We supply licensed toys to a large toy group, which reopens our price every year. For its robot series it wants a motorized walking toy robot with one drill arm and one fist.

1. Volume: 100,000 a year. It is a low to middle-priced toy, so cost weighs on every choice. Hand work counts as much as material.
2. Switched on, it walks forward on two feet over a smooth table at 40 mm/s or more. Its arms swing at least 6° and its head turns at least 8° each way as it goes, and its eye flashes.
3. A child can pose shoulders, elbows, fist, head and antenna, and they stay put. The drill need not turn.
4. It fits a window box of 200 mm high, 125 wide and 95 deep inside, arms hanging, at any point of its stride.
5. Mass with cells: under 200 g.
6. It runs on two AAA (LR03) cells, 10.5 x 44.5 mm, for at least 2 hours of walking. A cell put in backwards must do no harm.
7. The cell cover opens only with a tool, and its fastener stays with it.
8. A shopper can try it from the front, through the box, while it is switched off.
9. The fist takes the series' accessories: a 4 x 6 mm shank, up to 5 g.
10. Children will hold its feet, twist its head and force its limbs. A push of 10 N fore and aft at an ankle, at any point of the stride, must break nothing.
11. It meets EN 71 and IEC 62115 for ages six and up. Whatever a child can grip stands a 90 N pull.
12. Navy armour over grey limbs, with orange and silver details. Colours must not wear off in play.

The maker is a general toy factory with its own moulding hall, toolroom, decorating and assembly lines. It buys from the usual regional suppliers of sheet metal, castings, wire goods, turned parts, textiles, electronics, blown and foamed parts, and print.

The designer's answer:

**What walking and rough hands demand**

I allow 170 g, so 1.7 N on the floor. Rubbery tyres slip at about 0.7 x 1.7 = 1.2 N, so the floor can't load the drive with more than that. The rough case is 10 N at an ankle.

**Getting along without balancing**

1. *Shuffle, don't step.* Lifting a foot would need a weight shift at each step and a second motion in each leg. Here both feet stay down on wheels. Each front axle has a ratchet, so a foot rolls forward and locks backward.

2. *One crank pair swings the legs.* Two cranks stand half a turn apart, with a throw of 1.2 mm, 11 mm below the hips. Each runs in a slot of a leg lever, which needs no connecting rod. The legs swing asin(1.2/11) = 6.3° each way.

3. *Keep the soles level.* With a rigid ankle, one axle would lift by 41.5 x 1.2/11 = 4.5 mm. A link parallel to the leg, 75.5 mm between pivots like the leg, holds each sole flat.

4. *Let the ratchet set the step.* With 0.2 mm of slot play, the ankle's stroke is 2 x 75.5 x 1.1/11 = 15.1 mm. Each foot rolls twice that per crank turn, 30.2 mm, and backs onto the last whole tooth. Eleven teeth on a 10 mm wheel are 2.86 mm apart, so it gains ten teeth, 28.6 mm. The pawl falls by its own weight, and a rib stops it at 15° of lift so that it always falls back.

**One motor for legs, arms and head**

5. *One motor.* A second one for arms and head would add current, wiring and cost. Instead, each lever's top rocks an arm by pin and slot, and the left rocker's fork turns the neck. With play taken up, the arms still swing about 6.5° each way and the head about 9°.

6. *It stands upright in the chest.* Laid across the waist, a 130 motor with shaft and terminals is 35 mm long, and there is only about 32 mm inside. Upright, its pinion drives a crown gear and the train runs down to the crank.

7. *70 to 1 in four stages:* 26/8 x 30/8 x 24/13 x 25/8 = 70.3. At 8,000 rpm the crank turns at 114 rpm. The second gear rides on the hip shaft and the third on the links' shaft, which saves two shafts.

| Axis | Needs | Has |
|---|---|---|
| Crank | 1.2 N x 8.2 mm = 10 mN m, plus friction in the works | 22 mN m at 80 rpm (estimate) |
| Shoulder, by hand | 11 g x 45 mm = 5 mN m | washer holds 25 to 35 |
| Left shoulder with accessory | 10 g x 45 mm + 5 g x 61 mm = 7.4 mN m | the same |

**What gives way before it breaks**

8. *A clutch on the crankshaft.* A 2.7 N spring holds the last gear on six cones. It slips near 28 mN m, well above the walking load. A bare gear train would take the motor's stall torque in its teeth.

9. *Size the crank for what the clutch can't feel.* At mid stroke the clutch yields to 28/1.2 = 23 N at the crank pin, which is 3.4 N at the ankle. At the end of the stroke the push passes through the shaft's centre. Then 10 N x 75.5/11 = 69 N lands on the crank. Where its flat starts, the 3 mm shaft sees at most 69 x 5 / 2.16 = 160 MPa, far below the 640 MPa or so at which its steel yields, hardened to class 8.8. The cranks are zinc.

10. *Friction where children twist.* Squeezed rubber washers hold shoulders and elbows, and an O-ring holds the head. A lug stops the head at 35° each way, before the eye's wires pull taut.

11. *Soft parts where children pull.* Antenna, ear cap and fist are TPE with flanges 2.5 mm thick. At the ears, 90 N / (π x 4.75 x 2.5) = 2.4 MPa in shear. The fist's socket tapers from about 4.2 to 3.8 mm, so it grips a 4 mm shank.

**Cells, switches and wires**

12. The cells lie across the back, where the chest is 55 mm wide. Shoulders beside each plus contact hold off a reversed cell, and a transistor blocks it as well. The door has two tabs and a captive M2 screw.

13. A 19 x 19 mm board on the gearbox carries a 0.5 A resettable fuse and the belly button's switch, which works in parallel with the slide switch. Fuse and transistors aren't in the model yet. Four plugs serve cells, switch, motor and eye. No wire enters a limb. The eye's pair runs up a channel in the neck post to a slack loop.

**Colour almost without paint**

14. Navy armour sits on a grey torso front as separate mouldings, so these colours can't wear off. Only the bezel and the button are sprayed silver.

**Making**

- Shells, gearbox, feet and drill: ABS, injection moulded. 100,000 a year spreads the tools' cost. Walls are mostly 1 to 1.4 mm, with draft. Limbs are halves, so each pulls straight and hides its bosses.
- Gears, levers, links, rockers, neck post and wheels: moulded acetal, which runs on steel and on itself.
- Lens: clear PC. Tyres: TPE.
- Cranks: die-cast zinc.
- Shafts and pins: cut or headed from wire. Those for crank, hips and links are hardened.
- Battery contacts: stamped phosphor bronze. Springs: coiled steel wire. Boards: FR4.
- Bought: motor, switches, plugs, LED, crown-gear shaft, washers, O-ring, 27 screws 2 x 8, three 2 x 12 and the door's screw and nut.

**Assembly**

1. Build up the clutch on its shaft, and press the pinion on the motor.
2. Lay shafts, gears, clutch, motor and board in the left gearbox half. Close it with three screws.
3. Build feet, legs, arms and head as units, and glue armour and pelvis plate to the torso front. Fit contacts, nut and slide switch to the torso back.
4. Press on the cranks. Flats on the shaft set them opposed.
5. Slide on legs and arms, and stand the head in its socket.
6. Put on the torso back, push in the four plugs, then put on the front and drive four screws from behind.
7. Fit cells and door, and test the walk.

For service, those four screws, two of them under the cells, open the torso, and every lead unplugs from the board.

**Check against the brief**

- Speed, 40 mm/s: 28.6 x 1.9 = 54 mm/s calculated; to be tested.
- Arms 6°, head 8°: 6.5° and 9° calculated with play taken up; to be tested.
- Flashing eye: met, with a self-flashing LED.
- Poses stay put: friction to be tested.
- Box, 200 x 125 x 95 mm: met, at 178 high, 110 wide and 82 deep with the feet apart.
- Mass: 150 to 170 g estimated; to be weighed.
- Cells: met; two of 10.5 mm lie in 22.2, and 44.5 in 47.8 between contacts.
- Two hours: about 800 mAh / 250 mA = 3.2 h, but less than 2.3 h at the 350 mA it may draw, as cells then yield less; to be tested, with the speed on run-down cells.
- Reversed cell: met, held at least 0.5 mm off the plus contact.
- Tool-only door, captive screw: met; its 4 mm washer can't pass the 2.3 mm hole.
- Trial button: open until the buyer agrees to a finger hole in the box, in front of the belly.
- Accessory: met for the shank, with a mouth of about 4.2 x 6.3 mm; grip to be tested.
- 10 N at an ankle: to be tested. The place I doubt most is the crankshaft's ABS bearing, at 22 MPa; if it gives, it needs a bronze bush.
- Twisted head, forced limbs: the joints slip, but the strength of their stops has to be worked out.
- EN 71, IEC 62115 and the 90 N pull: to be tested.
- Colours: met for the moulded ones; the two sprayed parts need a wear test.
- Cost: not costed; tools, parts and hand work must be before release. There are 54 moulded designs and 31 screws, much of it the price of separate colours and posable limbs.

Weak spots still open: the hips have no stop of their own, so the cranks hold the legs; if they fail the ankle test, the torso needs stops. The clutch's slip depends on friction and grease, so samples must settle its spring. It slips at an estimated 0.6 A, a little above the fuse's 0.5 A, so a long hold may trip the fuse; that calls for a larger fuse or an earlier slip.

design.py (build123d, millimetres) builds the pieces and their assembly, and ends with product, the parts list, where each made piece names the folder of its shop programs. Its other words: bodies: what moves as one, the first standing still; joins: how the copies of a body hold; joints: a tree, each at 0 in the pose drawn; stops: copies that meet at the end of a range; loops: pins that close a linkage; couples: gears, screws, belts and cables; followers: pushed along until they touch; rolls: how it runs on the floor; springs: their two ends; cables: drawn only; order: each copy with the way it comes from, and how far; show: about six seconds of the product at work; along: threaded on before the wire is fixed; yearly: how many are made in a year; spec: the ratings, loads, sizes and flows of such a product; turn: leaves its place by turning; drives: what moves each axis; tools: tool points with their payload. Part 1 of 4:

FILE: design.py
"""Walking toy robot with a drill arm: one motor shuffles the legs, swings the arms and turns the head."""

import math
from bisect import bisect
from functools import cache
from itertools import accumulate

from build123d import *


# The robot's left is +x and it faces -y. A side is +1 (left, or back) or -1 (right, or front).
LEFT, RIGHT, BACK, FRONT = 1, -1, 1, -1
STANDING = Align.CENTER, Align.CENTER, Align.MIN

# Mouldings
WALL = 1.3
THIN_WALL = 1.1
RIB = 1
DRAFT = 1
SHELL_DRAFT = 2
SHUT_OFF = 3  # draft of a window's edges, along which the mould's halves shut on each other
CORNER_R, ROOT_R = 0.55, 0.3  # inside corners between walls, and the roots of ribs and bosses
GAP = 0.1  # between pieces that lie on each other
VESTIGE_ROOM, GATE_RELIEF = 0.7, 0.5  # between a gate and what moves past it, and what stands still
RELIEF = 0.8  # height of raised panels
GROOVE = 0.35  # depth of panel lines

# Thread-forming screws 2 x 8 and their bosses
SCREW_D, SCREW_L, PILOT_L = 2, 8, 7.3
PILOT_D, CLEAR_D, WELL_D, BOSS_D, TUBE_D = 1.6, 2.3, 4.3, 4.2, 6.3
SEAT, SPIGOT = 1.2, 0.6  # plastic under the head; how far the boss enters the tube
PEG_D = 2.2
SHAFT_D, CRANKSHAFT_D, HIP_SHAFT_D = 2, 3, 4
RUN, TIGHT, SNUG = 0.1, -0.08, -0.02  # added to a steel shaft's size: holes that it runs in, and that grip it in acetal and in ABS or zinc
RUN_D, TIGHT_D, PIN_HOLE_D = SHAFT_D + RUN, SHAFT_D + TIGHT, SHAFT_D + SNUG

SHOULDER_Z = 129
LEFT_ARM_X, RIGHT_ARM_X = 38.2, -40.5
UPPER_ARM = 29.5
HIP_Y, HIP_Z = 3.5, 90.5
ANKLE_Z = 15
FOOT_X = 21.8
SPLAY = 0.041  # the legs' seams lean outward by this much a millimetre
NECK_Z = 143.4
EAR_Z, EYE_Z = 151.5, 154.1
RIGHT_SHOULDER_POSE, RIGHT_ELBOW_POSE, LEFT_ELBOW_POSE = 5, 19, 27  # degrees forward

# Gear train, 70 to 1. Cranks of 1.2 at 11 below the hips swing the legs 6.3 degrees
MODULE, PRESSURE_ANGLE, BACKLASH, ROOT_CLEARANCE = 0.5, 20, 0.1, 0.2
# Teeth of pinion and wheel, the pinion's shift, addenda of pinion and wheel. Contact ratios are 1.29 or more, and 1.1 with all play taken up
CROWN_MESH, SECOND_MESH, THIRD_MESH, OUTPUT_MESH = (8, 26, 0.55, 0.8, 1.25), (8, 30, 0.55, 0.8, 1.25), (13, 24, 0.45, 1, 1.1), (8, 25, 0.5, 0.85, 1.2)
SECOND_CENTRES, THIRD_CENTRES, OUTPUT_CENTRES = (MODULE * (mesh[0] + mesh[1]) / 2 for mesh in (SECOND_MESH, THIRD_MESH, OUTPUT_MESH))
CRANK_DROP, THROW = 11, 1.2
LINK_DROP = (THIRD_CENTRES ** 2 - OUTPUT_CENTRES ** 2 + CRANK_DROP ** 2) / (2 * CRANK_DROP)
LINK_Y = HIP_Y - math.sqrt(THIRD_CENTRES ** 2 - LINK_DROP ** 2)
MOTOR_Y, MOTOR_Z = -2.3, 108.3  # the middle of the motor's front face
HIP = (HIP_Y, HIP_Z)  # this shaft also carries the second gear
CRANK = (HIP_Y, HIP_Z - CRANK_DROP)
LINK_TOP = (LINK_Y, HIP_Z - LINK_DROP)  # this shaft also carries the third gear
CROWN = (MOTOR_Y, HIP_Z + math.sqrt(SECOND_CENTRES ** 2 - (HIP_Y - MOTOR_Y) ** 2))
ANKLE = (HIP_Y, ANKLE_Z)
LINK_FOOT = (LINK_Y, ANKLE_Z - LINK_DROP)
PINION_L = 4.2
GEAR_ROOM, GEAR_WALL = 6, 1.1  # half the gearbox's inner width
GEAR_END, GEAR_REAR_Y = GEAR_ROOM - GAP, HIP_Y + 8.2
CROWN_X = (-4, -2.9, -1.2, 1.2)  # back of the disc, root of the teeth, start and end of the pinion
CROWN_TIP_X, CROWN_TEETH = -1.6, ((6.4, 1.05, 0.28), (7.25, 1.35, 0.14))  # a tooth's inner and outer end: radius, width at root and tip
SECOND_X, THIRD_X = (-1.1, 0.6), (1, 4.4, 5.6)  # the second gear's wheel; the third gear's pinion and wheel
GATE_DIMPLE, GATE_DIMPLE_D, GATE_X = (0, 3.3), 2, GEAR_ROOM - VESTIGE_ROOM  # in the third gear's wheel: its gate lies sunk, clear of the wall
THRUST_WASHER_X = 0.65  # between the two, so that their teeth don't catch each other
OUTPUT_X = (1.5, 2.5, 3.5)  # web and rim; it lifts by 0.5 when the clutch slips
CLUTCH_D, CLUTCH_SLEEVE_D, CLUTCH_POSTS, CLUTCH_R, COLLAR_X = 8.4, 4.7, 6, 3.55, -4.4
SPRING_D, SPRING_WIRE, SPRING_COILS, SPRING_FREE = 5.8, 0.4, 3, 11  # 2.7 N
THRUST_X = 7.5  # cranks and links start here
CRANKSHAFT_L, HIP_SHAFT_L, LINK_SHAFT_L, CROWN_SHAFT_L = 22, 42, 32, 14
SHAFT_COLLAR_D, SHAFT_COLLAR_T = 4.2, 0.6  # on the crankshaft: the clutch hub is pressed up to it
FLAT_X, FLAT_Y = 8, 1.1  # the crankshaft's two flats face the same way and set the cranks half a turn apart
CRANK_D, CRANK_PIN_D, SLOT_PLAY = 6, 3.4, 0.2
LEVER_X, LINK_X, ROCKER_X = (12, 14), (14.6, 16.6), (14.4, 16.4)
LEVER_W, LEVER_EYE_D, LEVER_SCREWS, STEM_D = 5.8, 9, (73.5, 85.2), 4.6
HIP_BOSS_D, HIP_BOSS_X = 6.2, 9.6  # the thigh's bearing, which reaches through the lever and locates it
LINK_BOSS_D, LINK_FUNNEL = 4.8, 0.9
ROCKER_PIN, ROCKER_PIN_D = (HIP_Y, 112.5), 2.4
ROCKER_D, JOURNAL_D, STUB_D = 9, 7, 4.2
ROCKER_STEP_X, SHOULDER_FACE_X, STUB_END_X, WASHER_T = 24.6, 28.4, 33, 0.5
RUBBER_T, RUBBER_GAP = 1.5, 1.15  # friction washers in shoulders and elbows, free and squeezed: each holds 25 to 35 mN m
SOFT_GRIP = 0.25  # the TPE pegs of ears and wrist are this much larger than their holes
JOURNAL_END_X = SHOULDER_FACE_X - RUBBER_GAP
HORN_Z, NECK_CRANK, NECK_D, NECK_PIN_D, PRONG_D = 138.2, 5.6, 7, 2.6, 2.1
NECK_STUB_D, NECK_STUB_Z, SOCKET_TOP_Z = 5, 136.9, 140  # the neck post stands in a socket on the gearbox
ROCKER_PEG_D, ROCKER_PEG_X = 5.7, 21  # the rockers hang on pegs of the gearbox
O_RING, O_RING_Z, O_RING_SEAT_D = (5, 1.5), 146.85, 7.5  # bore and cord; squeezed by a sixth, it lets the head slip at about 30 mN m
HEAD_TURN, HEAD_STOP, HEAD_STOP_R = 35, 15, 6.6  # degrees each way; half the angle of the lug under the head, and its reach

# Gearbox
MOTOR_D, MOTOR_FLATS, MOTOR_L, MOTOR_CAP = 20.1, 15.1, 25, 5  # a 130 can motor
MOTOR_SHAFT_L, MOTOR_BOSS_D, MOTOR_BOSS_H = 7, 6.1, 1.6
MOTOR_REAR_D, MOTOR_REAR_H = 10, 2  # the 130's rear bearing, on its end cap
MOTOR_TABS, MOTOR_TAB_X, MOTOR_TAB_Y = 3, 3.6, 5.2  # their height; they stand by the flat that faces forward
PINION_Z = MOTOR_Z - MOTOR_SHAFT_L  # pressed on flush with the shaft's end
CAN_Y = (MOTOR_Y - MOTOR_FLATS / 2 - 0.15, MOTOR_Y + MOTOR_FLATS / 2 + 0.15)
CAN_Z = (MOTOR_Z - 0.1, MOTOR_Z + MOTOR_L + 0.1)
CAN_X = MOTOR_D / 2 + 0.05
GEARBOX_SCREWS, GEARBOX_SEAT_X, GEARBOX_SCREW_L = ((-5.8, 75), (8.5, 100.2), (-13.1, 129.2)), -5.2, 12
BOARD_Y, BOARD_W, BOARD_H, BOARD_T = CAN_Y[0] - GEAR_WALL - 0.15, 19, 19, 1
# Place on the board, and poles. Only motor and eye have like plugs, and these lie in parallel, pin for pin
SOCKETS = {"Supply": (5, -6.3, 4), "Switch": (-5.6, -6.3, 3), "Motor": (5.3, 6.3, 2), "Eye": (-5.3, 6.3, 2)}
POLE_PITCH, SOCKET_Y, SOCKET_H, SOCKET_WALL = 1.2, (-2.5, 2), 1.55, 0.5  # Molex Pico-EZmate; the plugs are pushed in from the front
BLADE_T, BLADE_Y, BLADE_H, POLE_H = 0.2, (0.2, 0.9), 1.25, 0.95  # each lead's terminal grips a blade, whose tail is soldered to the board
PAD_PITCH, PAD_HOLE, WIRE_D = 2.54, 0.8, 0.8

# Torso. Rows: x, bottom, top, depth, height of the crest, fullness; or z, half width, depth in front and behind, fullness
CHEST = ((0, 112, 141.6, 21, 124, 2.3), (5.5, 112, 141.7, 21.3, 124, 2.3), (8, 111.8, 142.7, 21.5, 124.3, 2.3),
         (11.6, 111.3, 144.6, 21.5, 124.8, 2.35), (15.3, 110.6, 145.4, 21, 125.3, 2.4),
         (20, 110.2, 144.4, 19.3, 126, 2.5), (24.2, 114, 142.3, 16.2, 127, 2.6), (26.5, 116.8, 140.2, 13, 128, 2.7), (27.7, 121, 137.5, 9.5, 129, 2.7))
CHEST_BACK = 0.75  # the back's share of the front's depth
BELLY = ((88.5, 11, 13.8, 12, 3), (94, 14, 14.6, 13, 2.7), (97, 15, 15.1, 13.6, 2.5),
         (101, 15.8, 16.2, 14.2, 2.4), (105, 17.3, 17.3, 14.6, 2.4), (108, 19, 18, 15, 2.4),
         (111.5, 20, 18.5, 15, 2.4), (115, 20.2, 18.6, 14.6, 2.4), (120, 18.6, 18, 13, 2.4), (125, 14, 14, 10, 2.4))
PELVIS = ((70, 7.5, 9.8, 10.5, 5), (71, 8.7, 11.6, 12.5, 5), (73, 9.6, 13, 14, 5), (78, 9.9, 14.3, 15, 5),
          (84, 10.2, 15.4, 15.5, 4.8), (88, 11.5, 16.1, 15.8, 4.2), (91.6, 14.8, 16.6, 16, 3.4),
          (95, 19.2, 16.9, 16.2, 2.75), (97.3, 21.6, 17.1, 16.2, 2.4), (99.3, 22.1, 17, 16, 2.4),
          (102.3, 21.2, 16, 14.8, 2.4), (105.4, 18.9, 13, 12, 2.4), (107, 16.8, 10, 9.5, 2.4))
CARRIER = THIN_WALL + 0.5  # the grey torso front lies this far under the armour
COLLAR_R, COLLAR_T, COLLAR_LINE_Z = 8.4, 1.2, 141.4
BUTTON_Z, BUTTON_D, BUTTON_Y = 115.7, 6, -22.4
BUTTON_SEAT_Y, BUTTON_WING, BUTTON_PLAY = -17.9, 4.1, 0.4  # it moves freely by its play before it meets the switch
UPPER_SCREW, UPPER_MEET, LOWER_SCREW = (19.9, 137.4), -2, (17.7, 99.3)
ARMOUR_PEGS, BELT_PEG = ((14.5, 133.5), (15, 121.5)), (2.8, 93.8)
SADDLE_X, CRADLE_X, CRADLE_Z = 17.6, 9.3, 127.4  # ribs for rockers and gearbox
HIP_WINDOW_Z, HIP_WINDOW_X, HIP_LEDGE_Z = (75.1, 95.4), (7, 20), (94.4, 96.4)  # the ledges keep the legs on their shaft
BELT_BOSS, PORT = (6.5, 93.8), (17.2, 124.1)
COLLAR_NOTCH = ((4.1, 134.3), (4.4, 136.5, 3), (6, 139.2, 4), (9.3, 142), (9.6, 149))
ARMOUR_HEM = ((4, 118.2), (7, 115.4), (5.6, 105.4), (7, 105.4), (9.4, 115), (12, 116.1, 2), (15.8, 116.3, 2), (20, 114.2, 1.5), (22.4, 109), (22.4, 100))
BELLY_PLATE = ((3.7, 117.8, 0.7), (6.7, 115.3, 0.7), (5.2, 104, 0.7))
BELT_TOP = ((0, 97.1), (5, 97.6, 12), (10.5, 99.5, 12), (15.2, 102.8, 12), (21, 108), (21, 112))
APRON = ((8.6, 91.3), (10.3, 96.6), (15, 100.6), (22, 106), (22, 85))
RIGHT_PANEL = ((-14.9, 138, 1), (-4.6, 131.3, 1), (-2.1, 125.9, 1), (-3.3, 121.9, 1), (-11, 118.8, 14),
               (-23.6, 118.7, 2), (-25.2, 127, 14), (-25.2, 134.2, 1.5), (-21, 137.6, 4))
LEFT_PANEL = ((16, 138, 1), (4.3, 131.2, 1), (2.2, 125.9, 1), (3.9, 121.8, 1), (11, 118.5, 14), (20.5, 118, 2), (24.5, 121.6, 2), (24.7, 133.2, 1))
PANEL_POCKET = ((15.4, 136.3, 1), (5.4, 130.3, 1), (3.6, 125.9, 1), (4.9, 122.9, 1), (11.2, 120, 10), (21.6, 119.8, 2), (23.2, 123, 2), (23.2, 132.8, 1))
PORT_PLATE = ((17.3, 130.9, 0.8), (10.4, 126.2, 0.8), (14, 117.6, 1.2), (20.4, 117.7, 1.2), (24.1, 123.1, 1.2))
STRAP = ((-16.8, 149), (-14.9, 137.4, 20), (-12.2, 126), (-19.5, 124.5), (-22.9, 135, 20), (-25.4, 149))
STRAP_END = ((-20.8, 124.9, 2), (-20.4, 118.9, 2.2), (-13.6, 120, 8), (-8, 122.8, 2.4), (-9.9, 128.5, 2.2))
SHOULDER_BLISTER = ((11.2, 141.2, 1), (13.4, 143.4, 1.5), (17.5, 143, 4), (23.8, 137.8, 0.6), (14, 138.5, 1.5))
BEAD_ROWS, BEAD_TILT, BEAD_PITCH = ((-19.4, 137.9), (-18.1, 133.1), (-16.7, 128.7)), 16, 2.3
PIPE, HOSE = ((13.9, 115.8), (12.9, 107.4)), ((12.8, 106.7), (12.6, 105.4), (12.2, 104.1), (11.4, 103), (10.3, 102.3), (9, 102), (7.7, 102), (6.4, 102))
HOSE_RINGS = 11
BELLY_FRAME = ((3.8, 121.3), (9.3, 117.7), (9.6, 103))
PORT_PROFILE = ((0, -1), (4.2, -1), (3.3, 0.6, 0.3), (2.7, 0.6, 0.2), (2.2, 0.15), (1.6, 0.15), (1.1, 1.1, 1), (0, 1.1))
BELT_BOSS_PROFILE, BELT_BOSS_FLUTES = ((0, -1), (3.9, -1), (3.2, 0.7, 0.25), (2.8, 0.7, 0.15), (2.2, 0.1), (1.5, 0.1), (1, 1, 0.9), (0, 1)), 12
PELVIS_RIB = ((1, 73.5, 0.8), (1, 91.4, 0.6), (2.2, 92.4, 0.8), (2.4, 95.8, 0.8))
BUCKLE_Z, BUCKLE = 102, ((-5.8, -2.5, 2.2), (-2.7, 2.7, 2.4), (2.5, 5.8, 2.2))  # from, to, height
BELT_STRAPS = (((10.6, 96.8), (18, 101.7), 2.6), ((11.8, 94), (19.4, 99), 1.8))

# Battery bay for two AAA (LR03) cells, door and switch
CELL_D, CELL_L, CELL_PITCH = 10.3, 44.3, 11
BAY_Z, BAY_X, BAY_H, BAY_WALL = 128.8, 24.8, 22.2, 1.1
CELL_ZS = (BAY_Z - CELL_PITCH / 2, BAY_Z + CELL_PITCH / 2)
BAY_FLOOR_Y, DOOR_Y, CELL_Y = 8.5, 19.3, 13.8
CONTACT_X, CONTACT_T, CONTACT_W, CONTACT_TOP_Y = 23.9, 0.3, 8.6, 18.8
TAIL_W, TAIL_L, TAIL_R, TAIL_OFFSET = 2, 2, 0.3, 2  # the tails go through the bay's floor and are bent over behind it
TAIL_Y, TAIL_ZS = BAY_FLOOR_Y - BAY_WALL, {LEFT: [z - TAIL_OFFSET for z in CELL_ZS], RIGHT: [CELL_ZS[0] + TAIL_OFFSET, CELL_ZS[1] - TAIL_OFFSET]}
GUARD_PROUD, GUARD_GAP, GUARD_TOP_Y = 0.5, 4.6, 16.5  # shoulders beside each plus leaf pass an LR03 plus pole (3.8 across, 0.8 high) and hold off a minus end
LEAF_W, LEAF_L, LEAF_ANGLE, LEAF_R, LEAF_K, LEAF_ROOT_Y, LEAF_SLOT = 2, 2.2, 14, 1, 0.5, 15.1, 0.5  # it meets a plus pole, or centres a spring
PLUS_X = CONTACT_X - LEAF_L * math.sin(math.radians(LEAF_ANGLE)) - LEAF_R * (1 - math.cos(math.radians(LEAF_ANGLE)))
MINUS_X = CELL_L - PLUS_X
CELL_SPRING_D, CELL_SPRING_COILS, CELL_SPRING_FREE = 4, 3, 4.8  # within the 4.3 flat of an LR03 minus pole; 1.6 N on the shortest cell, 3.8 N on the longest
DOOR_SCREW_Z, DOOR_TAB_X, DOOR_TAB_W, DOOR_SLIDE = 112.5, 12, 5, 1.4
DOOR_TILT, DOOR_GAP = 9, 0.4  # it swings out on its tabs until its screw is clear, and is then drawn down
NUT_FLATS, NUT_T = 4, 1.6  # ISO 4032 M2
DOOR_SCREW_L, RETAINER_D, RETAINER_T = 5, 4, 0.4  # the retainer keeps the screw in the door
CONSOLE_X, CONSOLE_Z = 18.3, 106
SWITCH, SWITCH_SIZE, SWITCH_TRAVEL = (-8.1, 110.8), (8.6, 4.4, 4.5), 2
SWITCH_Y = DOOR_Y - WALL - SWITCH_SIZE[2]

# Head. Rows: z, half width, depth in front and behind, fullness
HEAD = ((144.3, 5.2, 9.6, 6, 3), (146.5, 7.3, 10.4, 8.4, 2.8), (150.5, 8.9, 10.5, 9.8, 2.5),
        (155, 9.3, 10.4, 10.3, 2.5), (159, 9.1, 10.3, 10.1, 2.5), (162.3, 8.5, 9.9, 9.2, 2.5),
        (164.4, 7, 8.2, 7.4, 2.4), (165.6, 5, 5.8, 5.2, 2.3), (166.2, 2.6, 3, 2.7, 2.2))
HEAD_Z = NECK_Z + 0.25
EAR_R, EAR_X = 5, 11.8
EAR_PEG_D, EAR_FLANGE_D, FLANGE_T = 5, 7.4, 2.5  # antenna, ear cap and fist are TPE of 90 Shore A, with flanges for a pull of 90 N
EYE_Y, BEZEL_D, LENS_D, IRIS_BLADES = -9, 9.5, 4.5, 5
LENS_FLANGE_R = 2.75
EYE_BOARD_Y, EYE_BOARD, EYE_BOARD_T, EYE_RIB_X, EYE_PADS = -2.7, (11, 8), 0.8, 4.9, (0, -2.7)
HEAD_SCREW, SLEEVE_D, SLEEVE_L = (0, 161.2), 3, 4
ANTENNA_TIP_Z, ANTENNA_RINGS, ANTENNA_SWING = 178, (161.7, 164.3, 166.9, 169.5), (-118, 126)  # it swings until it bends on the shoulder
BROW_Z = (159.6, 161.7)
CHEEK = ((12, 156.6), (7.3, 156.6, 1.2), (6.1, 153.8, 2), (6, 151, 3), (3.2, 148, 1), (4.6, 145.4, 1), (12, 148.4))
CHEEK_NOTCH = (6.8, 8, 152.9, 155, 0.3)
MOUTH, MOUTH_Y, GRILLE_Z, GRILLE_BARS, GRILLE_PITCH = ((5.6, 144.1, 0.6), (4.1, 148.3, 0.6)), -11.4, 146.7, 6, 1.15
IRIS_LINE = ((2.2, -0.5), (3.1, 0.7), (3.75, 2.9), (3.5, 3), (2.85, 0.85), (2, -0.3))
CROWN_RIDGE = ((0.5, 162.5), (2, 162.5), (6.2, 165.4), (4.6, 168), (2.6, 168))

# Arms, measured from the shoulder axis on the arm's seam
RIGHT_SHOULDER = (((-RIGHT_ARM_X - SHOULDER_FACE_X, 0, 0), (1, 0, 0)), ((-15.4, 0, 7), (-1, 0, -0.06)), ((-14.4, 0, -4), (-1, 0, -0.42)),
                  ((0, 0, 11.8), (0.08, 0, 1)), ((0, 0, 11.8), (-0.14, 0, 1)), ((0, 0, -12.8), (0.04, 0, -1)), ((0, 0, -12.8), (-0.04, 0, -1)),
                  *(((0, y * 10.8, 0), (x, y, 0)) for x in (-0.2, 0.12) for y in (-1, 1)))  # facets: a point and its normal
DOME_Z, SHOULDER_RIBS = -1.2, ((-15.3, 4.6), (-15.1, 1.9), (-15, -0.8), (-13.9, -5.3), (-12.8, -7.8), (-11.8, -10.2))
SHOULDER_STEPS, ARM_FIN = ((9.3, 14), (-11.7, -10.8)), (-4.4, 4.4, -15.7, -13.2, 1)  # cap and ledge on the inner half: from z, to z
SHOULDER_DOME = ((0, 3), (11, 3), (10.8, 11, 0.4), (9.7, 11.2), (9.4, 11.9, 0.3), (8.6, 12), (5, 14.6, 9), (0, 14.9))
MAIN_BAND, INNER_BAND, OUTER_BAND = (12, -12.3, 11.7, 11.5, 7), (10.9, -12.1, 8.6, 10, 7), (10.9, -12.1, 10.2, 10.5, 7.5)  # left shoulder: half depth, bottom, top, radii
BAND_ENDS, BAND_STEPS = (6.6, 4.6, 10.2), (((13, -0.3), (11.3, -0.1), (10.95, 2.9), (13, 3.4)), ((11.6, 7.9), (9.1, 6.2), (8.4, 7.1), (10.8, 9.2)))
BAND_RIBS = ((13, -1.4), (10.2, -1.2), (9.9, 3.7), (13, 4.6)), ((12, 6.8), (8.9, 4.7), (6.9, 7.2), (10.2, 10.1))  # behind the steps
BAND_NOTCHES = ((8.8, 3.2), (12.5, 5.2), 1.8), ((6.4, 6.5), (9.6, 10), 1.8), ((9.1, -4.4), (12.5, -4.6), 1.2)  # in the outer band: from, to, width
LEFT_DOME_R, LEFT_DOME_Z, DOME_VENTS = 9, -0.9, (0.5, -1.9)
ARM_NECK_R, ARM_NECK_TOP, ARM_PEG_Z, ARM_PEG = 5.2, -5.4, -8, (3.4, 2.6)
SHOULDER_SCREWS = ((-7, -2.6), (7, -2.6))
ARM_SCREW, ARM_WALL = (0, -17.5), 1.4
FORK_R, FORK_X, FORK_RING_D, TONGUE_X, TONGUE_R = 4.7, 6.5, 6.6, 2.2, 4.4
ELBOW_PIN_L, ELBOW_HEAD_D, ELBOW_HEAD_H, ELBOW_SEAT_X = 11.2, 3.6, 0.9, 5.2
ELBOW_WASHER_D, ELBOW_RECESS_D, ELBOW_WASHER_X = 5, 6, TONGUE_X + GAP - RUBBER_GAP  # the friction washer fills 82% of a recess in the tongue
RIGHT_UPPER_ARM = ((9.8, -13, 0.4), (8.1, -20.6, 12), (6.2, -25.3, 0.5))  # radius, z, corner radius
LEFT_UPPER_ARM = ((8.7, -12.4, 0.4), (8.6, -15.4, 0.8), (8.1, -16.1), (8.1, -17.4, 0.6), (7.5, -18.2), (8.3, -19, 0.9),
                  (8.3, -21.6, 0.5), (7.8, -22.1), (8.3, -22.6, 0.4), (7.9, -24.2, 1.5), (6.3, -25.4, 0.5))
SIDE_PLATE = (((10.1, 0, -12.4), (1, 0, -0.15)), ((5, 0, 0), (-1, 0, 0)),
              ((8, 0, -21.4), (0.03, 0, -1)), *(((8, y * 4.5, -15), (0.05, y, -0.1)) for y in (-1, 1)))
CUFF_DOME = ((0, -6.2), (4.6, -6.4, 2), (8.2, -9.4, 5), (9.3, -12.3), (10, -12.6, 0.3))
CUFF_R, CUFF_END, CUFF_GROOVES, CUFF_SCREW = 11.5, -27.5, (-15.6, -19.3, -23), (0, -16.5)
DRILL_FLANGE_Z, DRILL_FLANGE_R = (-24.9, -26.1), 9.9
DRILL_STEPS = ((-37, 8, 8.6, 3.3, 0), (-45, 6.1, 6.9, 2.4, 45), (-52, 4.5, 5.1, 1.8, 0))  # end, core radius, vane radius, half the vane's width, turn
DRILL_TIP_Z, DRILL_TIP_R = -61, 3.3
FOREARM_Z, FOREARM_Y, FOREARM_SCREW = (-8.6, -24), 7, (0, -14.5)
GUARD_X, GUARD_LEAN = 7.6, 0.11  # the guard's inner face at the elbow, and how it leans out toward the fist
FOREARM_PANEL = ((TONGUE_X, -9.3), (-4.3, -9.3, 0.5), (-4.3, -14, 1.5), (-1.4, -17.6, 1.5), (-1.4, -23.3, 0.5), (TONGUE_X, -23.3))
GUARD_Z, WRIST_RIBS = (0.5, -33.5), (-2.6, 0, 2.6)
WRIST_D, WRIST_FLANGE_D = 6, 9
FINGERS, FINGER_W, SOCKET = 4, 3.7, (-1.1, 3.1, -35, -28.6)
KNUCKLE_LINES, THUMB_LINE_Z = (((0.2, -34), (-2.2, -41)), ((1.4, -34.2), (6.4, -40))), -29.6
PALM = (((7.5, 0, -31), (1, 0, 0.04)), ((4.6, 0, -24), (1, 0, 0.5)), ((-5.3, 0, -28), (-1, 0, 0.05)),
        ((0, 0, -37), (0, 0, -1)), *(((5.5, y * 5.6, 0), (1, y, 0)) for y in (-1, 1)))
FINGER = (((7.6, 0, -35), (1, 0, -0.12)), ((5.8, 0, -38.2), (0.5, 0, -1)), ((0, 0, -39.2), (0.06, 0, -1)), ((-3.5, 0, -38.2), (-0.55, 0, -1)),
          ((-6.5, 0, -35), (-1, 0, -0.5)), ((-6.5, 0, -34), (-1, 0, 0.5)), ((0, 0, -32.2), (-0.14, 0, 1)), ((0, 0, -32.2), (0.25, 0, 1)))
THUMB = (((-5.8, 0, 0), (-1, 0, 0)), ((-1.3, 0, 0), (1, 0, 0)), ((0, -7.7, 0), (-0.06, -1, 0)), ((0, -3, 0), (0, 1, 0)),
         ((-5, -6.3, 0), (-1, -1, 0)), ((0, 0, -27.2), (-0.04, 0, 1)), ((0, 0, -34), (-0.04, 0, -1)))

# Legs. Rows: z, front, back, outer and inner half, crest
LEG = ((9.5, -9.5, 19, 13.8, 14.4, 5.5, 2.5), (20, -11, 19, 13.8, 14.4, 5.5, 2.4), (27, -11, 18, 13, 13.4, 4.5, 2.4),
       (33, -10.6, 16.6, 10.9, 11.3, 3.5, 2.5), (39, -10.2, 15.6, 9.6, 10, 3, 2.6),
       (45, -9.3, 15.8, 9.6, 10, 3, 2.8), (52, -9.3, 15.8, 9.5, 9.8, 3, 3), (59, -9.3, 14.2, 8.3, 8.7, 2.5, 3),
       (66, -9.2, 14, 8.1, 9.1, 2.5, 3), (73, -9.6, 14.6, 8.7, 9.3, 2.5, 2.9),
       (80, -10.4, 15.2, 8.9, 8.9, 2.5, 3.2), (85, -10.2, 15.2, 8.8, 8.3, 2.5, 3.4), (89.5, -8.6, 14.2, 8.2, 5.6, 3, 3.3),
       (92.2, -5.7, 12.4, 7.3, 2.4, 3.2, 3.1), (93.8, -0.6, 7.6, 5.7, 0.6, 3.5, 2.9))
SKIRT = ((-15, 27.6), (-9.5, 27.2, 3), (-6.4, 23.6, 8), (0.6, 12.35, 2), (8, 12.35, 6), (24, 14.9), (24, 5), (-15, 5))
# the bulge round the heel
BOOT = ((9, 1, 20.4, 14.4, 11.5, 3), (22, 1, 20.4, 14.4, 11.5, 3), (30, 2.5, 19.8, 14.3, 11.3, 3),
        (34.5, 4.5, 18.2, 13.5, 11.2, 3), (37.4, 8, 14.4, 7.5, 11.2, 3))
THIGH_PANEL = ((1.6, 91.6), (4.2, 89, 4), (5.6, 85.5, 8), (6.8, 78, 4), (3.9, 72.3, 4), (3.5, 68.6))  # across from the seam, z
GREAVE_TOP, GREAVE_PROUD = 57.4, 1.15
GREAVE = ((-13, 40), (-7.5, 40.6, 3), (-4, 45, 4), (12, 45, 20), (19, 43), (19, GREAVE_TOP), (-13, GREAVE_TOP))
THIGH_END_Z, THIGH_PEG, THIGH_PEG_D = 51, (9.5, 54.3), 2.6  # the thigh is pegged and cemented in the top of the shin
THIGH_SHIELD = ((0.7, 91.1), (2.9, 88.8, 6), (4, 86.4))
THIGH_LINE_Z, SHIN_LINES, SHIN_CREASE = 85.8, (32.3, 37), ((-5.8, 25.4), (0.6, 28))
HIP_PAD = ((-3, 89, 2), (-5, 78, 6), (-1.5, 69.8, 1.5), (7, 69.8, 1.5), (10, 78, 6), (8.5, 89, 2))
# cored from inside
GREAVE_ROOM, HIP_PAD_ROOM = ((0, 46.6), (19, 46.2), (19, THIGH_END_Z - RIB), (0, THIGH_END_Z - RIB)), ((-1.9, 86), (-3.4, 78, 5), (-1.6, 73.5), (7, 73.5), (8.4, 78, 5), (7.3, 86))
CALF_PAD, RAM = ((-4.6, 58), (-3.6, 46), (2.6, 46), (5.6, 58)), (-2.9, -0.1, 34, 48)
RAM_FOOT = ((-1.5, 36.4, 1), (-5, 34, 1), (-5, 30.6, 1), (-1.5, 28.8, 1), (2, 30.6, 1), (2, 34, 1))
BOOT_DOME, KNEE_BOSS = ((0, 11), (4.6, 11), (4.5, 14.1, 0.8), (2.4, 15.9, 3.5), (0, 16.1)), ((0, 5), (5.6, 5), (5.2, 10.2, 2), (3, 12.4, 1), (0, 12.4))
BOOT_DOMES = ((11, 31), (11.5, 21.3))
LEG_SCREWS = ((4.5, 65), (4.5, 38))  # in thigh and shin
ANKLE_BOSS_X, ANKLE_PIN_L = 10.2, 26
# Knee guards, which are part of the shins. Rows: z, half width, front
KNEE_CREST_Y, KNEE_BACK_Y = -9, -3
KNEES = {RIGHT: ((41.3, 4.3, -11.9), (44, 4.9, -13.4), (48, 5.4, -14.3), (55, 5.7, -15), (62, 5.6, -15.3), (66, 5.2, -14.4), (68.3, 4.9, -11.9)),
         LEFT: ((41.3, 4.2, -11.9), (44.5, 4.9, -13.5), (51, 5.8, -14.7), (58.5, 6.4, -15.2), (64, 5.6, -14.8), (67, 4.7, -13.5), (68.4, 4.2, -11.9))}
KNEE_PINS, KNEE_PIN_X = {RIGHT: ((-10.4, 64), 3.3), LEFT: ((-10.4, 62.9), 3.6)}, 8  # the mock hinge pins: place, radius
KNEE_BARS, KNEE_RIBS = ((58.8, -16.7), (50.6, -16.1)), ((67.4, -13.8), (66.4, -14.7), (65.4, -15.2))  # z, front; the left guard has the top rib only
KNEE_SPINE, KNEE_RIDGE = ((3.2, 49.3, 0.8), (3.2, 59, 20), (2.5, 66.9, 0.7)), ((2.2, 50.2, 0.6), (1.2, 66.1, 0.6))  # left guard

# Feet, measured from the floor under the foot's middle
SOLE_Z, SOLE_T, COVER_T = 3.3, 1, 1
DECK_Z = SOLE_Z + SOLE_T
COVER_LEAD = 0.2  # the cover's lower edge clears the round corner inside the sole's rim
SOLE = ((12.7, -34, 3.5), (17, -18.4, 20), (17, 26.1, 3), (13.8, 31.3, 3))
ANKLE_DOME = ((-15, -5, 5, 15, 0, 3), (-10.5, -8.6, 8.6, 21.4, 0, 3.2), (-6, -9.8, 9.8, 23.4, 0, 3.5), (0, -10.4, 10.4, 24, 0, 3.5),
              (6, -10.4, 10.4, 23.4, 0, 3.5), (10.5, -9.6, 9.6, 21, 0, 3.5), (14.2, -7.5, 7.5, 15, 0, 3.5))
TOE_TOP, INSTEP_TOP = ((0, -30, 13.9), (0, -0.39, 0.92)), ((0, -22.5, 17.1), (0, -0.66, 0.75))  # facets: a point and its normal
TOE_CAP = (((15.5, 0, DECK_Z), (1, 0, 0.06)), ((11.55, -32.5, DECK_Z), (0.965, -0.255, 0.06)), ((15.3, 0, 8), (1, 0, 0.22)),
           ((11.35, -32.5, 8), (0.965, -0.255, 0.36)), ((0, -32.55, DECK_Z), (0, -1, 0.06)), ((0, -32.35, 7.6), (0, -1, 0.36)),
           ((0, 0, -4), (0, 0, -1)), TOE_TOP, ((0, -12.8, 24.8), (0, 1, 0.9)))
INSTEP = (((15.1, 0, 8), (1, 0, 0.22)), ((11.2, -32.5, 8), (0.965, -0.255, 0.34)), ((3.5, -22.5, 17.1), (0.32, -0.64, 0.7)),
          INSTEP_TOP, ((0, -25, 0), (0, -1, 0.1)), ((0, -12.7, 25), (0, 1, 0.9)), ((0, 0, 9), (0, 0, -1)))
HEEL = (((15.4, 0, DECK_Z), (1, 0, 0.1)), ((15.4, 25.5, DECK_Z), (0.85, 0.53, 0.1)), ((0, 29.85, DECK_Z), (0, 1, 0.1)),
        ((0, 0, 11.5), (0, 0, 1)), ((0, -8, 0), (0, -1, 0.1)), ((0, 0, -5), (0, 0, -1)))
RIM_Z = (7.4, 10)  # at toe and heel
AXLE_YS, WHEEL_R, WHEEL_X, WHEEL_W, TYRE_T, AXLE_L = (-19, 22.5), 5, 9.8, 3.6, 1.2, 23
BEARING_X, BEARING_T = 6.9, 1.6
RATCHET_R, RATCHET_ROOT, RATCHET_TEETH, RATCHET_W = 3.6, 2.6, 11, 3
PAWL, PAWL_LUG_X = (AXLE_YS[0] + 6.7, 8.6), 2.4
PAWL_LIFT, PAWL_STOP_Z = 15, 11.9  # a rib of the cover stops the pawl just over the teeth, so that it falls back however the toy has lain
LINK_PIN_L, LINK_LUG_X = 20, (7.5, 9.9)  # the pin lies in two lugs inside the cover, and the sole shuts it in
FOOT_SCREWS = ((-26.6, 6.2), (9, 12))  # y, and the height at which sole and cover meet
TREADS, TREAD_PITCH = 7, 2.4

# Tactile switch 6 x 6, surface mount
TACT_W, TACT_H, TACT_BODY, TACT_BUTTON_D, TACT_TRAVEL, TACT_SPAN, TACT_PITCH = 6, 4.3, 3.5, 3.5, 0.25, 9, 4.5


# ---------------------------------------------------------------- shapes that many pieces share
# An axis is "x", "y" or "z". Outlines across it are (y, z), (x, z) and (x, y); a third number rounds that corner.

def spot(axis, at, w):
    """The point that lies at `at` across the axis and at w along it."""
    return Vector(*{"x": (w, at[0], at[1]), "y": (at[0], w, at[1]), "z": (at[0], at[1], w)}[axis])


def flipped(points, side=-1):
    """The outline with its first number on the given side."""
    return [(side * p[0], *p[1:]) for p in points]


def both(points):
    """A symmetric outline from its one half."""
    return [*points, *(p for p in flipped(points)[::-1] if p[0])]


def moved(points, at):
    return [(p[0] + at[0], p[1] + at[1], *p[2:]) for p in points]


def frame(a0, a1, b0, b1, r=0):
    return [(a0, b0, r), (a1, b0, r), (a1, b1, r), (a0, b1, r)]


def bar(a, b, width, r=None):
    """The outline of a bar from a to b, with ends that are rounded by r."""
    a, b, r = Vector(a), Vector(b), 0.45 * width if r is None else r
    across = (b - a).normalized().rotate(Axis.Z, 90) * (width / 2)
    return [(p.X, p.Y, r) for p in (a - across, b - across, b + across, a + across)]


def outline(corners, radii):
    """A flat face through the corners, each rounded by its radius."""
    runs = []
    for before, here, after, r in zip(corners[-1:] + corners, corners, corners[1:] + corners[:1], radii):
        u, v = (before - here).normalized(), (after - here).normalized()
        half = math.radians(u.get_angle(v)) / 2
        runs.append([here + u * (r / math.tan(half)), here + (u + v).normalized() * (r / math.sin(half) - r), here + v * (r / math.tan(half))] if r else [here])
    edges = []
    for run, following in zip(runs, runs[1:] + runs[:1]):
        edges += [Edge.make_three_point_arc(*run)] if len(run) > 1 else []
        edges.append(Edge.make_line(run[-1], following[0]))
    return Face(Wire(edges))


def prism(points, axis, start, end, draft=0, edge=0):
    """The outline extruded from start to end, narrowing by the draft, its far edge rounded."""
    plane = Plane(spot(axis, (0, 0), start), spot(axis, (1, 0), 0), spot(axis, (0, 0), end - start))
    corners, radii = [plane.to_local_coords(spot(axis, p, start)) for p in points], [p[2] if len(p) > 2 else 0 for p in points]
    order = 1 if sum(a.cross(b).Z for a, b in zip(corners, corners[1:] + corners[:1])) > 0 else -1
    face, way = outline(corners[::order], radii[::order]), (0, 0, abs(end - start))
    solid = Solid.extrude_taper(face, way, draft) if draft else Solid.extrude(face, way)
    if edge:
        solid = solid.fillet(edge, solid.faces().sort_by(Axis.Z)[-1].edges())
    return plane.location * solid


def turned(profile, axis, at=(0, 0), side=1):
    """A body of revolution from its profile (radius, place along the axis, corner radius)."""
    out = spot(axis, (0, -1 if axis != "z" else 1), 0)
    face = outline([spot(axis, at, side * p[1]) + out * p[0] for p in profile], [p[2] if len(p) > 2 else 0 for p in profile])
    return Solid.revolve(face, 360, Axis(spot(axis, at, 0), spot(axis, (0, 0), 1)))


def sector(inner, outer, half_angle, start, end):
    """Part of a ring about the neck, on the robot's right."""
    face = outline([Vector(-r, 0, z) for r, z in ((inner, start), (outer, start), (outer, end), (inner, end))], [0] * 4)
    return Solid.revolve(face.rotate(Axis.Z, -half_angle), 2 * half_angle, Axis.Z)


def about_neck(profile):
    return turned(profile, "z").rotate(Axis.Z, 90)


def post(d, axis, at, start, end, draft=0, lead=0):
    """A boss, peg or hole of diameter d at its end, wider toward its start by the draft; lead chamfers the end."""
    root = d / 2 + abs(end - start) * math.tan(math.radians(draft))
    tip = [(d / 2, end - math.copysign(lead, end - start)), (d / 2 - lead, end)] if lead else [(d / 2, end)]
    return turned([(0, start), (root, start), *tip, (0, end)], axis, at)


def pebble(facets, r, grow=0):
    """A convex body between flat facets (a point and its outward normal), with all edges rounded to r, grown by grow. A room inside it keeps round corners."""
    edge = max(r + grow, CORNER_R) if grow < 0 else r + grow
    middle = sum((Vector(p) for p, n in facets), Vector()) / len(facets)
    core = Pos(middle - Vector(60, 60, 60)) * Solid.make_box(120, 120, 120)
    for point, normal in facets:
        core = core.split(Plane(Vector(point) - Vector(normal).normalized() * (edge - grow), z_dir=normal), Keep.BOTTOM)
    return core.offset_3d([], edge, kind=Kind.ARC)


def paired(facets):
    """The facets and their mirror images in x."""
    return [*facets, *(((-p[0], *p[1:]), (-n[0], *n[1:])) for p, n in facets if n[0])]


@cache
def faired(rows, grow):
    """Close-set rows on smooth curves through the given ones, with their outlines offset by grow."""
    steps = [math.hypot(b[0] - a[0], max(abs(v - u) for u, v in zip(a[1:4], b[1:4]))) for a, b in zip(rows, rows[1:])]
    rates = [[(v - u) / h for u, v in zip(a, b)] for a, b, h in zip(rows, rows[1:], steps)]
    slopes = [rates[0], *([2 * p * q / (p + q) if p * q > 0 else 0 for p, q in zip(a, b)] for a, b in zip(rates, rates[1:])), rates[-1]]
    fine = [rows[0]]
    for a, b, m, n, h in zip(rows, rows[1:], slopes, slopes[1:], steps):
        for t in (k / math.ceil(8 * h) for k in range(1, math.ceil(8 * h) + 1)):
            fine.append([(1 + 2 * t) * (1 - t) ** 2 * u + t * (1 - t) ** 2 * h * p + t * t * (3 - 2 * t) * v + t * t * (t - 1) * h * q
                         for u, v, p, q in zip(a, b, m, n)])
    if not grow:
        return fine
    reach, pick, out = grow if grow < 0 else 0.8 * grow, max if grow > 0 else min, []
    first, last, places = rows[0][0] - reach, rows[-1][0] + reach, [r[0] for r in fine]
    for t in [first, *(p for p in places if first + 0.02 < p < last - 0.02), last]:
        near = [(r, math.copysign(math.sqrt(max(grow ** 2 - (r[0] - t) ** 2, 0)), grow))
                for r in fine[bisect(places, t - abs(grow) - 1e-6):bisect(places, t + abs(grow))]]
        here = fine[min(bisect(places, t), len(fine) - 1)]
        out.append([t, -pick(d - r[1] for r, d in near), pick(r[2] + d for r, d in near), max(pick(r[3] + d for r, d in near), 0.3), *here[4:]])
    return out


@cache
def shell_form(rows, along, across, pull, grow=0, past=0, origin=(0, 0, 0)):
    """Half of a sculpted body, lofted through rows (place, from, to, height, crest, fullness) and standing on its parting plane.
    Fullness 2 is an ellipse and 5 nearly square. grow offsets the surface; past carries it so far beyond the parting."""
    fine, along, across, pull = faired(rows, grow), Vector(along), Vector(across), Vector(pull)
    run = [0, *accumulate(math.hypot(b[0] - a[0], max(abs(v - u) for u, v in zip(a[1:4], b[1:4]))) for a, b in zip(fine, fine[1:]))]
    count, middle, lean = max(round(run[-1] / 1.7), 16), (rows[0][0] + rows[-1][0]) / 2, math.tan(math.radians(SHELL_DRAFT))
    sections = []
    for k in range(count + 1):
        i = min(bisect(run, run[-1] * k / count), len(run) - 1)
        share = (run[-1] * k / count - run[i - 1]) / (run[i] - run[i - 1])
        t, a0, a1, h, crest, n = (u + (v - u) * share for u, v in zip(fine[i - 1], fine[i]))
        curve = [(a1 + lean * past, -past)] if past else []
        for turn in (j * math.pi / 160 for j in range(161)):
            half, w = (a1 if turn < math.pi / 2 else a0) - crest, h * round(math.sin(turn), 9) ** (2 / n)
            curve.append((crest + (half - math.copysign(lean * w, half)) * abs(math.cos(turn)) ** (2 / n), w))
        curve += [(a0 - lean * past, -past)] if past else []
        arc = [0, *accumulate(math.dist(a, b) for a, b in zip(curve, curve[1:]))]
        marks = [(bisect(arc, s := arc[-1] * j / 16) - 1, s) for j in range(1, 16)]
        flat = [curve[0], *([u + (v - u) * (s - arc[j]) / (arc[j + 1] - arc[j]) for u, v in zip(curve[j], curve[j + 1])] for j, s in marks), curve[-1]]
        up = pull - along * (lean * (t - middle) / (rows[-1][0] - middle))  # the ends have draft too
        points = [Vector(origin) + along * t + across * a + up * w for a, w in flat]
        ways = [(up * way - across * lean) * (arc[-1] / 16) for way in (1, -1)]
        sections.append(Wire([Edge.make_spline(points, ways, parameters=list(range(17)), scale=False), Edge.make_line(points[-1], points[0])]))
    base, *others = Solid.make_loft(sections).faces().sort_by(lambda f: round((f.center() - Vector(origin)).dot(along.cross(across)) / pull.dot(along.cross(across)), 3))
    return Solid(Shell([Face(base.outer_wire()), *others]))


def upright(rows, side, grow=0, past=0):
    """The front or back half of an upright symmetric body."""
    return shell_form(tuple((z, -half, half, front if side == FRONT else back, 0, n) for z, half, front, back, n in rows),
                      (0, 0, 1), (1, 0, 0), (0, side, 0), grow, past)

def beyond(point, normal):
    """All that lies on the normal's side of the plane through the point."""
    return Plane(point, z_dir=normal).location * Pos(-250, -250, 0) * Solid.make_box(500, 500, 250)


def raised(form, shapes, edge=0):
    """Panels that follow a grown form within the given prisms, their edges rounded except at the parting."""
    panels, parting = [solid for shape in shapes for solid in (form & shape).solids()], form.faces().filter_by(GeomType.PLANE).sort_by(SortBy.AREA)[-1]
    rim = lambda panel: [e for e in panel.faces().filter_by(GeomType.BSPLINE).sort_by(SortBy.AREA)[-1].edges() if parting.distance_to(e @ 0.5) > 0.01]
    return [panel.fillet(edge, rim(panel)) for panel in panels] if edge else panels


def skin(form, at):
    """The plane that touches the front of a form at (x, z)."""
    point, normal = min(form.find_intersection_points(Axis((at[0], -60, at[1]), (0, 1, 0))), key=lambda hit: hit[0].Y)
    return Plane(point, z_dir=normal if normal.Y < 0 else -normal)


def blended(base, shapes):
    """The base with ribs or bosses on it, their roots rounded."""
    body = base + shapes
    return body.fillet(ROOT_R, [e for e in new_edges(base, *shapes, combined=body) if base.distance_to(e @ 0.5) < 0.001])


def rooted(shape, axis, level, way):
    """A rib or boss with a rounded root, as it rises that way from a flat floor at that level of the axis."""
    floor = beyond(spot(axis, (0, 0), level), spot(axis, (0, 0), -way))
    return blended(floor, [shape]) - floor


def screw_tube(axis, at, outside, meet):
    """The tube that takes a screw's head; it ends in a recess that locates the other half's boss."""
    return post(TUBE_D, axis, at, outside, meet + math.copysign(SPIGOT, meet - outside), DRAFT / 2 + 0.1)


def screw_well(axis, at, outside, meet):
    way = math.copysign(1, meet - outside)
    seat, mouth = meet - way * SEAT, WELL_D / 2 + abs(meet - outside) * 0.012
    return turned([(0, outside), (mouth, outside), (WELL_D / 2, seat), (CLEAR_D / 2, seat), (CLEAR_D / 2, meet),
                   (BOSS_D / 2 + 0.05, meet), (BOSS_D / 2 + 0.15, meet + way * (SPIGOT + 0.05)), (0, meet + way * (SPIGOT + 0.05))], axis, at)


def screw_boss(axis, at, outside, meet):
    return post(BOSS_D, axis, at, outside, meet, DRAFT / 2 + 0.1, 0.2)


def spigot(axis, at, meet, root_side):
    """The end of a boss, which stands proud of the parting."""
    return screw_boss(axis, at, meet + root_side * 1.5, meet)


def pilot(axis, at, meet, floor):
    """A cored pilot hole with its lead-in."""
    way = math.copysign(1, floor - meet)
    return turned([(0, meet - way * 0.1), (PILOT_D / 2 + 0.35, meet - way * 0.1), (PILOT_D / 2, meet + way * 0.3),
                   (PILOT_D / 2 - 0.01 * abs(floor - meet), floor), (0, floor)], axis, at)


def screw_seat(axis, at, meet, head_side):
    """Where a screw lies whose head is on that side of the place where tube and boss meet."""
    return Plane(spot(axis, at, meet + head_side * SEAT), z_dir=spot(axis, (0, 0), head_side)).location


# ---------------------------------------------------------------- torso

def chest(side, grow=0, past=0):
    rows = [(x, z0, z1, depth * (1 if side == FRONT else CHEST_BACK), crest, n) for x, z0, z1, depth, crest, n in CHEST]
    return shell_form((*flipped(rows[:0:-1]), *rows), (1, 0, 0), (0, 0, 1), (0, side, 0), grow, past)


def cutout(points, side):
    """The tool that cuts an outline out of a torso shell; it opens toward the outside by its draft."""
    plain = prism(points, "y", side * 24, -side * 2)
    return plain.draft([f for f in plain.faces() if abs(f.normal_at().Y) < 0.5], Plane.XZ.offset(-side * 14), side * DRAFT * 0.8)


def gearbox_seat():
    """The room that the motor's end of the gearbox takes between the torso's ribs."""
    return prism(frame(CAN_Y[0] - GEAR_WALL - 0.05, CAN_Y[1] + GEAR_WALL + 0.05, CAN_Z[0] - GEAR_WALL - 0.05, CAN_Z[1] + GEAR_WALL + 0.05),
                 "x", -CAN_X - GEAR_WALL - 0.05, CAN_X + GEAR_WALL + 0.05)


def torso_ribs(side, lowest):
    """Cradle for the gearbox and saddles for the arm rockers."""
    edge, root = (CAN_Y[0] + 1.5 if side == FRONT else CAN_Y[1] - 1.5), side * 22
    cradle = [prism(frame(s * CRADLE_X - 0.6, s * CRADLE_X + 0.6, lowest, CAN_Z[1] + (3.4 if side == FRONT else 2.6)), "y", root, edge, DRAFT * 0.6)
              for s in (LEFT, RIGHT)]
    cradle += [prism(frame(s * CRADLE_X, s * (CAN_X + 3.3), CRADLE_Z - 0.65, CRADLE_Z + 0.65), "y", root, edge, DRAFT * 0.6) for s in (LEFT, RIGHT)]
    saddles = [prism(frame(s * SADDLE_X - 0.75, s * SADDLE_X + 0.75, SHOULDER_Z - 6, SHOULDER_Z + (5.7 if side == FRONT else 8)),
                     "y", root, side * GAP, DRAFT * 0.6) for s in (LEFT, RIGHT)]
    bore = post(ROCKER_D + 0.4, "x", (0, SHOULDER_Z), -ROCKER_STEP_X, ROCKER_STEP_X)
    return [rib - gearbox_seat() for rib in cradle] + [rib - bore for rib in saddles]


def torso_bores(more=0):
    """Bearings of the arm rockers and the neck post, and the notch whose ends stop the head."""
    return [*(post(JOURNAL_D + 0.2 + more, "x", (0, SHOULDER_Z), s * 22, s * 30) for s in (LEFT, RIGHT)),
            post(NECK_D + 0.2 + more, "z", (0, 0), NECK_Z - 3, NECK_Z + 2),
            sector(2, HEAD_STOP_R + 0.2 + more / 2, HEAD_TURN + HEAD_STOP + 5 * more, NECK_Z - 1.6, NECK_Z + 2)]


def neck_collar(side):
    line = ((COLLAR_R + 0.9, COLLAR_LINE_Z - 0.4), (COLLAR_R + 0.2, COLLAR_LINE_Z), (COLLAR_R + 0.35, COLLAR_LINE_Z + 0.3))
    return about_neck([(0, NECK_Z - 8), (COLLAR_R + 3, NECK_Z - 8), *line, (COLLAR_R, NECK_Z - 0.1, 0.2), (0, NECK_Z + 0.05)]) & beyond((0, 0, 0), (0, side, 0))


def collar_room(wall=WALL):
    under = NECK_Z - COLLAR_T + WALL - wall
    return about_neck([(0, NECK_Z - 9), (COLLAR_R + 2.6 - wall, NECK_Z - 9),
                       (COLLAR_R + 0.3 - wall, COLLAR_LINE_Z - 1), (COLLAR_R + 0.1 - wall, under - 0.1), (0, under + 0.05)])


def collar_clearance():
    return about_neck([(0, NECK_Z - 8), (COLLAR_R + 3.15, NECK_Z - 8), (COLLAR_R + 0.1, NECK_Z + 0.5), (0, NECK_Z + 6)])


def hip_windows(side):
    """Openings in the pelvis for cranks, levers and links."""
    reach, (low, high) = (LINK_Y - LINK_BOSS_D / 2 - 0.5 if side == FRONT else HIP_Y + LEVER_EYE_D / 2 + 0.5), HIP_WINDOW_Z
    window, beside_ledge = frame(*HIP_WINDOW_X, low, HIP_LEDGE_Z[0]), frame(HIP_WINDOW_X[0] + 1, LEVER_X[1] + 0.35, HIP_Z, high)
    cuts = [(window, SHUT_OFF)] if side == FRONT else [(window, SHUT_OFF), (beside_ledge, DRAFT)]
    return [prism(flipped(edge, s), "y", -side, reach, draft) for edge, draft in cuts for s in (LEFT, RIGHT)]


def wing_pocket(more=0):
    """The demonstration button's wings lie in it, with room at their ends for the gate's vestige."""
    return prism(moved(frame(-BUTTON_WING - VESTIGE_ROOM - more, BUTTON_WING + VESTIGE_ROOM + more, -1.5 - more, 1.5 + more), (0, BUTTON_Z)),
                 "y", -14, BUTTON_SEAT_Y - more, DRAFT)


def fork_room(more=0):
    """Under the collar, where the left rocker's fork swings."""
    roof = ((1, HORN_Z + 1.8 + more), (-2.6, HORN_Z + 1.75 + more), (-5.4 - more, HORN_Z + 0.8 + more), (-5.4 - more, HORN_Z - 1), (1, HORN_Z - 1.1))
    return prism(frame(4.5, COLLAR_R + 1 + more, HORN_Z - 2, HORN_Z + 3), "y", 1, -6, DRAFT) & prism(roof, "x", 0, 12)


def wire_window():
    """Behind the armour, where the wires pass over the gearbox's upper screw."""
    return prism(frame(-7.6, 7.6, 123.5, 132.5, 1.5), "y", -20.5, -12, SHUT_OFF)


def make_torso_front():
    belly = upright(BELLY, FRONT)
    with BuildPart() as front:
        add([chest(FRONT, -CARRIER), belly, neck_collar(FRONT)])
        add([prism(frame(s * 4.3 - 0.3, s * 4.3 + 0.3, COLLAR_LINE_Z + 0.2, NECK_Z - 0.3), "y", -6.5, -7.9, 10) for s in (LEFT, RIGHT)])  # neck sinews
        add(raised(upright(BELLY, FRONT, 1.7), [prism(both(BELLY_PLATE), "y", -14, -24, DRAFT)], 0.5))
        for s in (LEFT, RIGHT):
            a, b = flipped(PIPE, s)
            add(prism(bar(a, b, 3.9, 1.5), "y", -8, skin(belly, a).origin.Y - 1.7, DRAFT, 1.2))
            hose = Edge.make_spline([Vector(at) for at in flipped(HOSE, s)])
            for t in (k / (HOSE_RINGS - 1) for k in range(HOSE_RINGS)):  # corrugated hose
                at, along = hose @ t, (hose % t) * 0.3
                top = skin(belly, (at.X, at.Y)).origin.Y - 1.7
                core, ring = (turned([(0, -9), (r + 0.15, -9), (r, top + 1.55 - r, r - 0.15), (0, top + 1.55 - r)], "y", (at.X, at.Y)) for r in (1.35, 1.6))
                add([core, ring & prism(bar(at - along, at + along, 5, 0), "y", -9, -24)])
        for x0, x1, proud in BUCKLE:
            add(prism(frame(x0, x1, BUCKLE_Z - 3, BUCKLE_Z + 3, 1.3), "y", -13, skin(belly, ((x0 + x1) / 2, BUCKLE_Z)).origin.Y - proud, DRAFT, 1.1))
        room = chest(FRONT, -CARRIER - THIN_WALL, 1) + [upright(BELLY, FRONT, -THIN_WALL, 1), collar_room()]
        bosses = [screw_boss("y", (s * UPPER_SCREW[0], UPPER_SCREW[1]), -20, UPPER_MEET) for s in (LEFT, RIGHT)]
        add(room - bosses - torso_ribs(FRONT, CRADLE_Z - 0.5), mode=Mode.SUBTRACT)
        add([*torso_bores(), cutout(both(APRON), FRONT)], mode=Mode.SUBTRACT)
        add([post(BUTTON_D + 0.3, "y", (0, BUTTON_Z), -24, -14), wing_pocket(), fork_room(), wire_window()], mode=Mode.SUBTRACT)
        add([post(PEG_D + 0.1, "y", at, -24, -11.5) for at in both((*ARMOUR_PEGS, BELT_PEG))], mode=Mode.SUBTRACT)
        add([pilot("y", (s * UPPER_SCREW[0], UPPER_SCREW[1]), UPPER_MEET, UPPER_MEET - PILOT_L) for s in (LEFT, RIGHT)], mode=Mode.SUBTRACT)
    return front.part


def make_chest_armour():
    high = chest(FRONT, 2 * RELIEF)
    with BuildPart() as armour:
        add(chest(FRONT))
        add(raised(upright(BELLY, FRONT, CARRIER), [prism(both(BELLY_FRAME), "y", -10, -24, DRAFT)]))
        add(raised(chest(FRONT, RELIEF), [prism(panel, "y", -4, -24, DRAFT) for panel in (RIGHT_PANEL, LEFT_PANEL)], 0.6))
        add(raised(chest(FRONT, RELIEF), [prism(SHOULDER_BLISTER, "y", -2, -20, DRAFT)]))
        add(raised(chest(FRONT, 1.5 * RELIEF), [prism(STRAP, "y", 1, -24, DRAFT)], 0.4))
        add(raised(high, [prism(plate, "y", -8, -24, DRAFT) for plate in (STRAP_END, PORT_PLATE)], 0.5))
        for row in BEAD_ROWS:
            for step, size in ((-1, 1.6), (1, 1.6), (0, 1.85)):
                along = Vector(1, 0).rotate(Axis.Z, BEAD_TILT)
                at = Vector(row) + along * (step * BEAD_PITCH)
                add(prism(bar(at - along * 1.5, at + along * 1.5, 2 * size, 1.2), "y", -9, skin(high, (at.X, at.Y)).origin.Y - size + 0.9, DRAFT, 0.95))
        with Locations(skin(high, PORT)):
            add(turned(PORT_PROFILE, "z"))
        pegs = [post(PEG_D, "y", at, -23, skin(chest(FRONT), at).origin.Y + 4, 0, 0.3) for at in both(ARMOUR_PEGS)]
        neckline = prism(frame(-13, 13, COLLAR_NOTCH[1][1] + 1, 150), "y", -24, 2, DRAFT) - chest(FRONT, -WALL, 1.5)  # the wall is thicker where the collar bevels it
        pockets = [chest(FRONT, RELIEF - THIN_WALL, 1) & prism(flipped(PANEL_POCKET, s), "y", -3, -24, DRAFT) for s in (LEFT, RIGHT)]  # behind the panels
        add(chest(FRONT, -THIN_WALL, 1) - neckline + [upright(BELLY, FRONT, GAP, 1), *pockets] - pegs, mode=Mode.SUBTRACT)
        add([cutout(both(COLLAR_NOTCH), FRONT), cutout(both(ARMOUR_HEM), FRONT)], mode=Mode.SUBTRACT)
        add([collar_clearance(), *torso_bores()[:2], post(BUTTON_D + 0.5, "y", (0, BUTTON_Z), -24, -14)], mode=Mode.SUBTRACT)
    return armour.part


def make_pelvis_plate():
    plain = upright(PELVIS, FRONT)
    with BuildPart() as plate:
        add(plain)
        straps = [flipped(bar(a, b, width, 0.7), s) for a, b, width in BELT_STRAPS for s in (LEFT, RIGHT)]
        add(raised(upright(PELVIS, FRONT, 0.6), [prism(shape, "y", -4, -20) for shape in (both(PELVIS_RIB), *straps)], 0.5))
        for at in both([BELT_BOSS]):  # a dome in a fluted dish
            with Locations(skin(plain, at)):
                add(turned(BELT_BOSS_PROFILE, "z"))
                with PolarLocations(2.1, BELT_BOSS_FLUTES):
                    add(prism(frame(-0.45, 0.6, -0.22, 0.22), "z", -0.1, 0.35, 15))
        bosses = [screw_boss("y", at, -20, SPIGOT) for at in both([LOWER_SCREW])] + [post(PEG_D, "y", at, -20, -12.4, 0, 0.3) for at in both([BELT_PEG])]
        add(upright(PELVIS, FRONT, -THIN_WALL, 1) - bosses, mode=Mode.SUBTRACT)
        add([cutout(both(BELT_TOP), FRONT), *hip_windows(FRONT)], mode=Mode.SUBTRACT)
        add([spigot("y", at, SPIGOT, FRONT) for at in both([LOWER_SCREW])])
        add([pilot("y", at, SPIGOT, SPIGOT - PILOT_L) for at in both([LOWER_SCREW])], mode=Mode.SUBTRACT)
    return plate.part
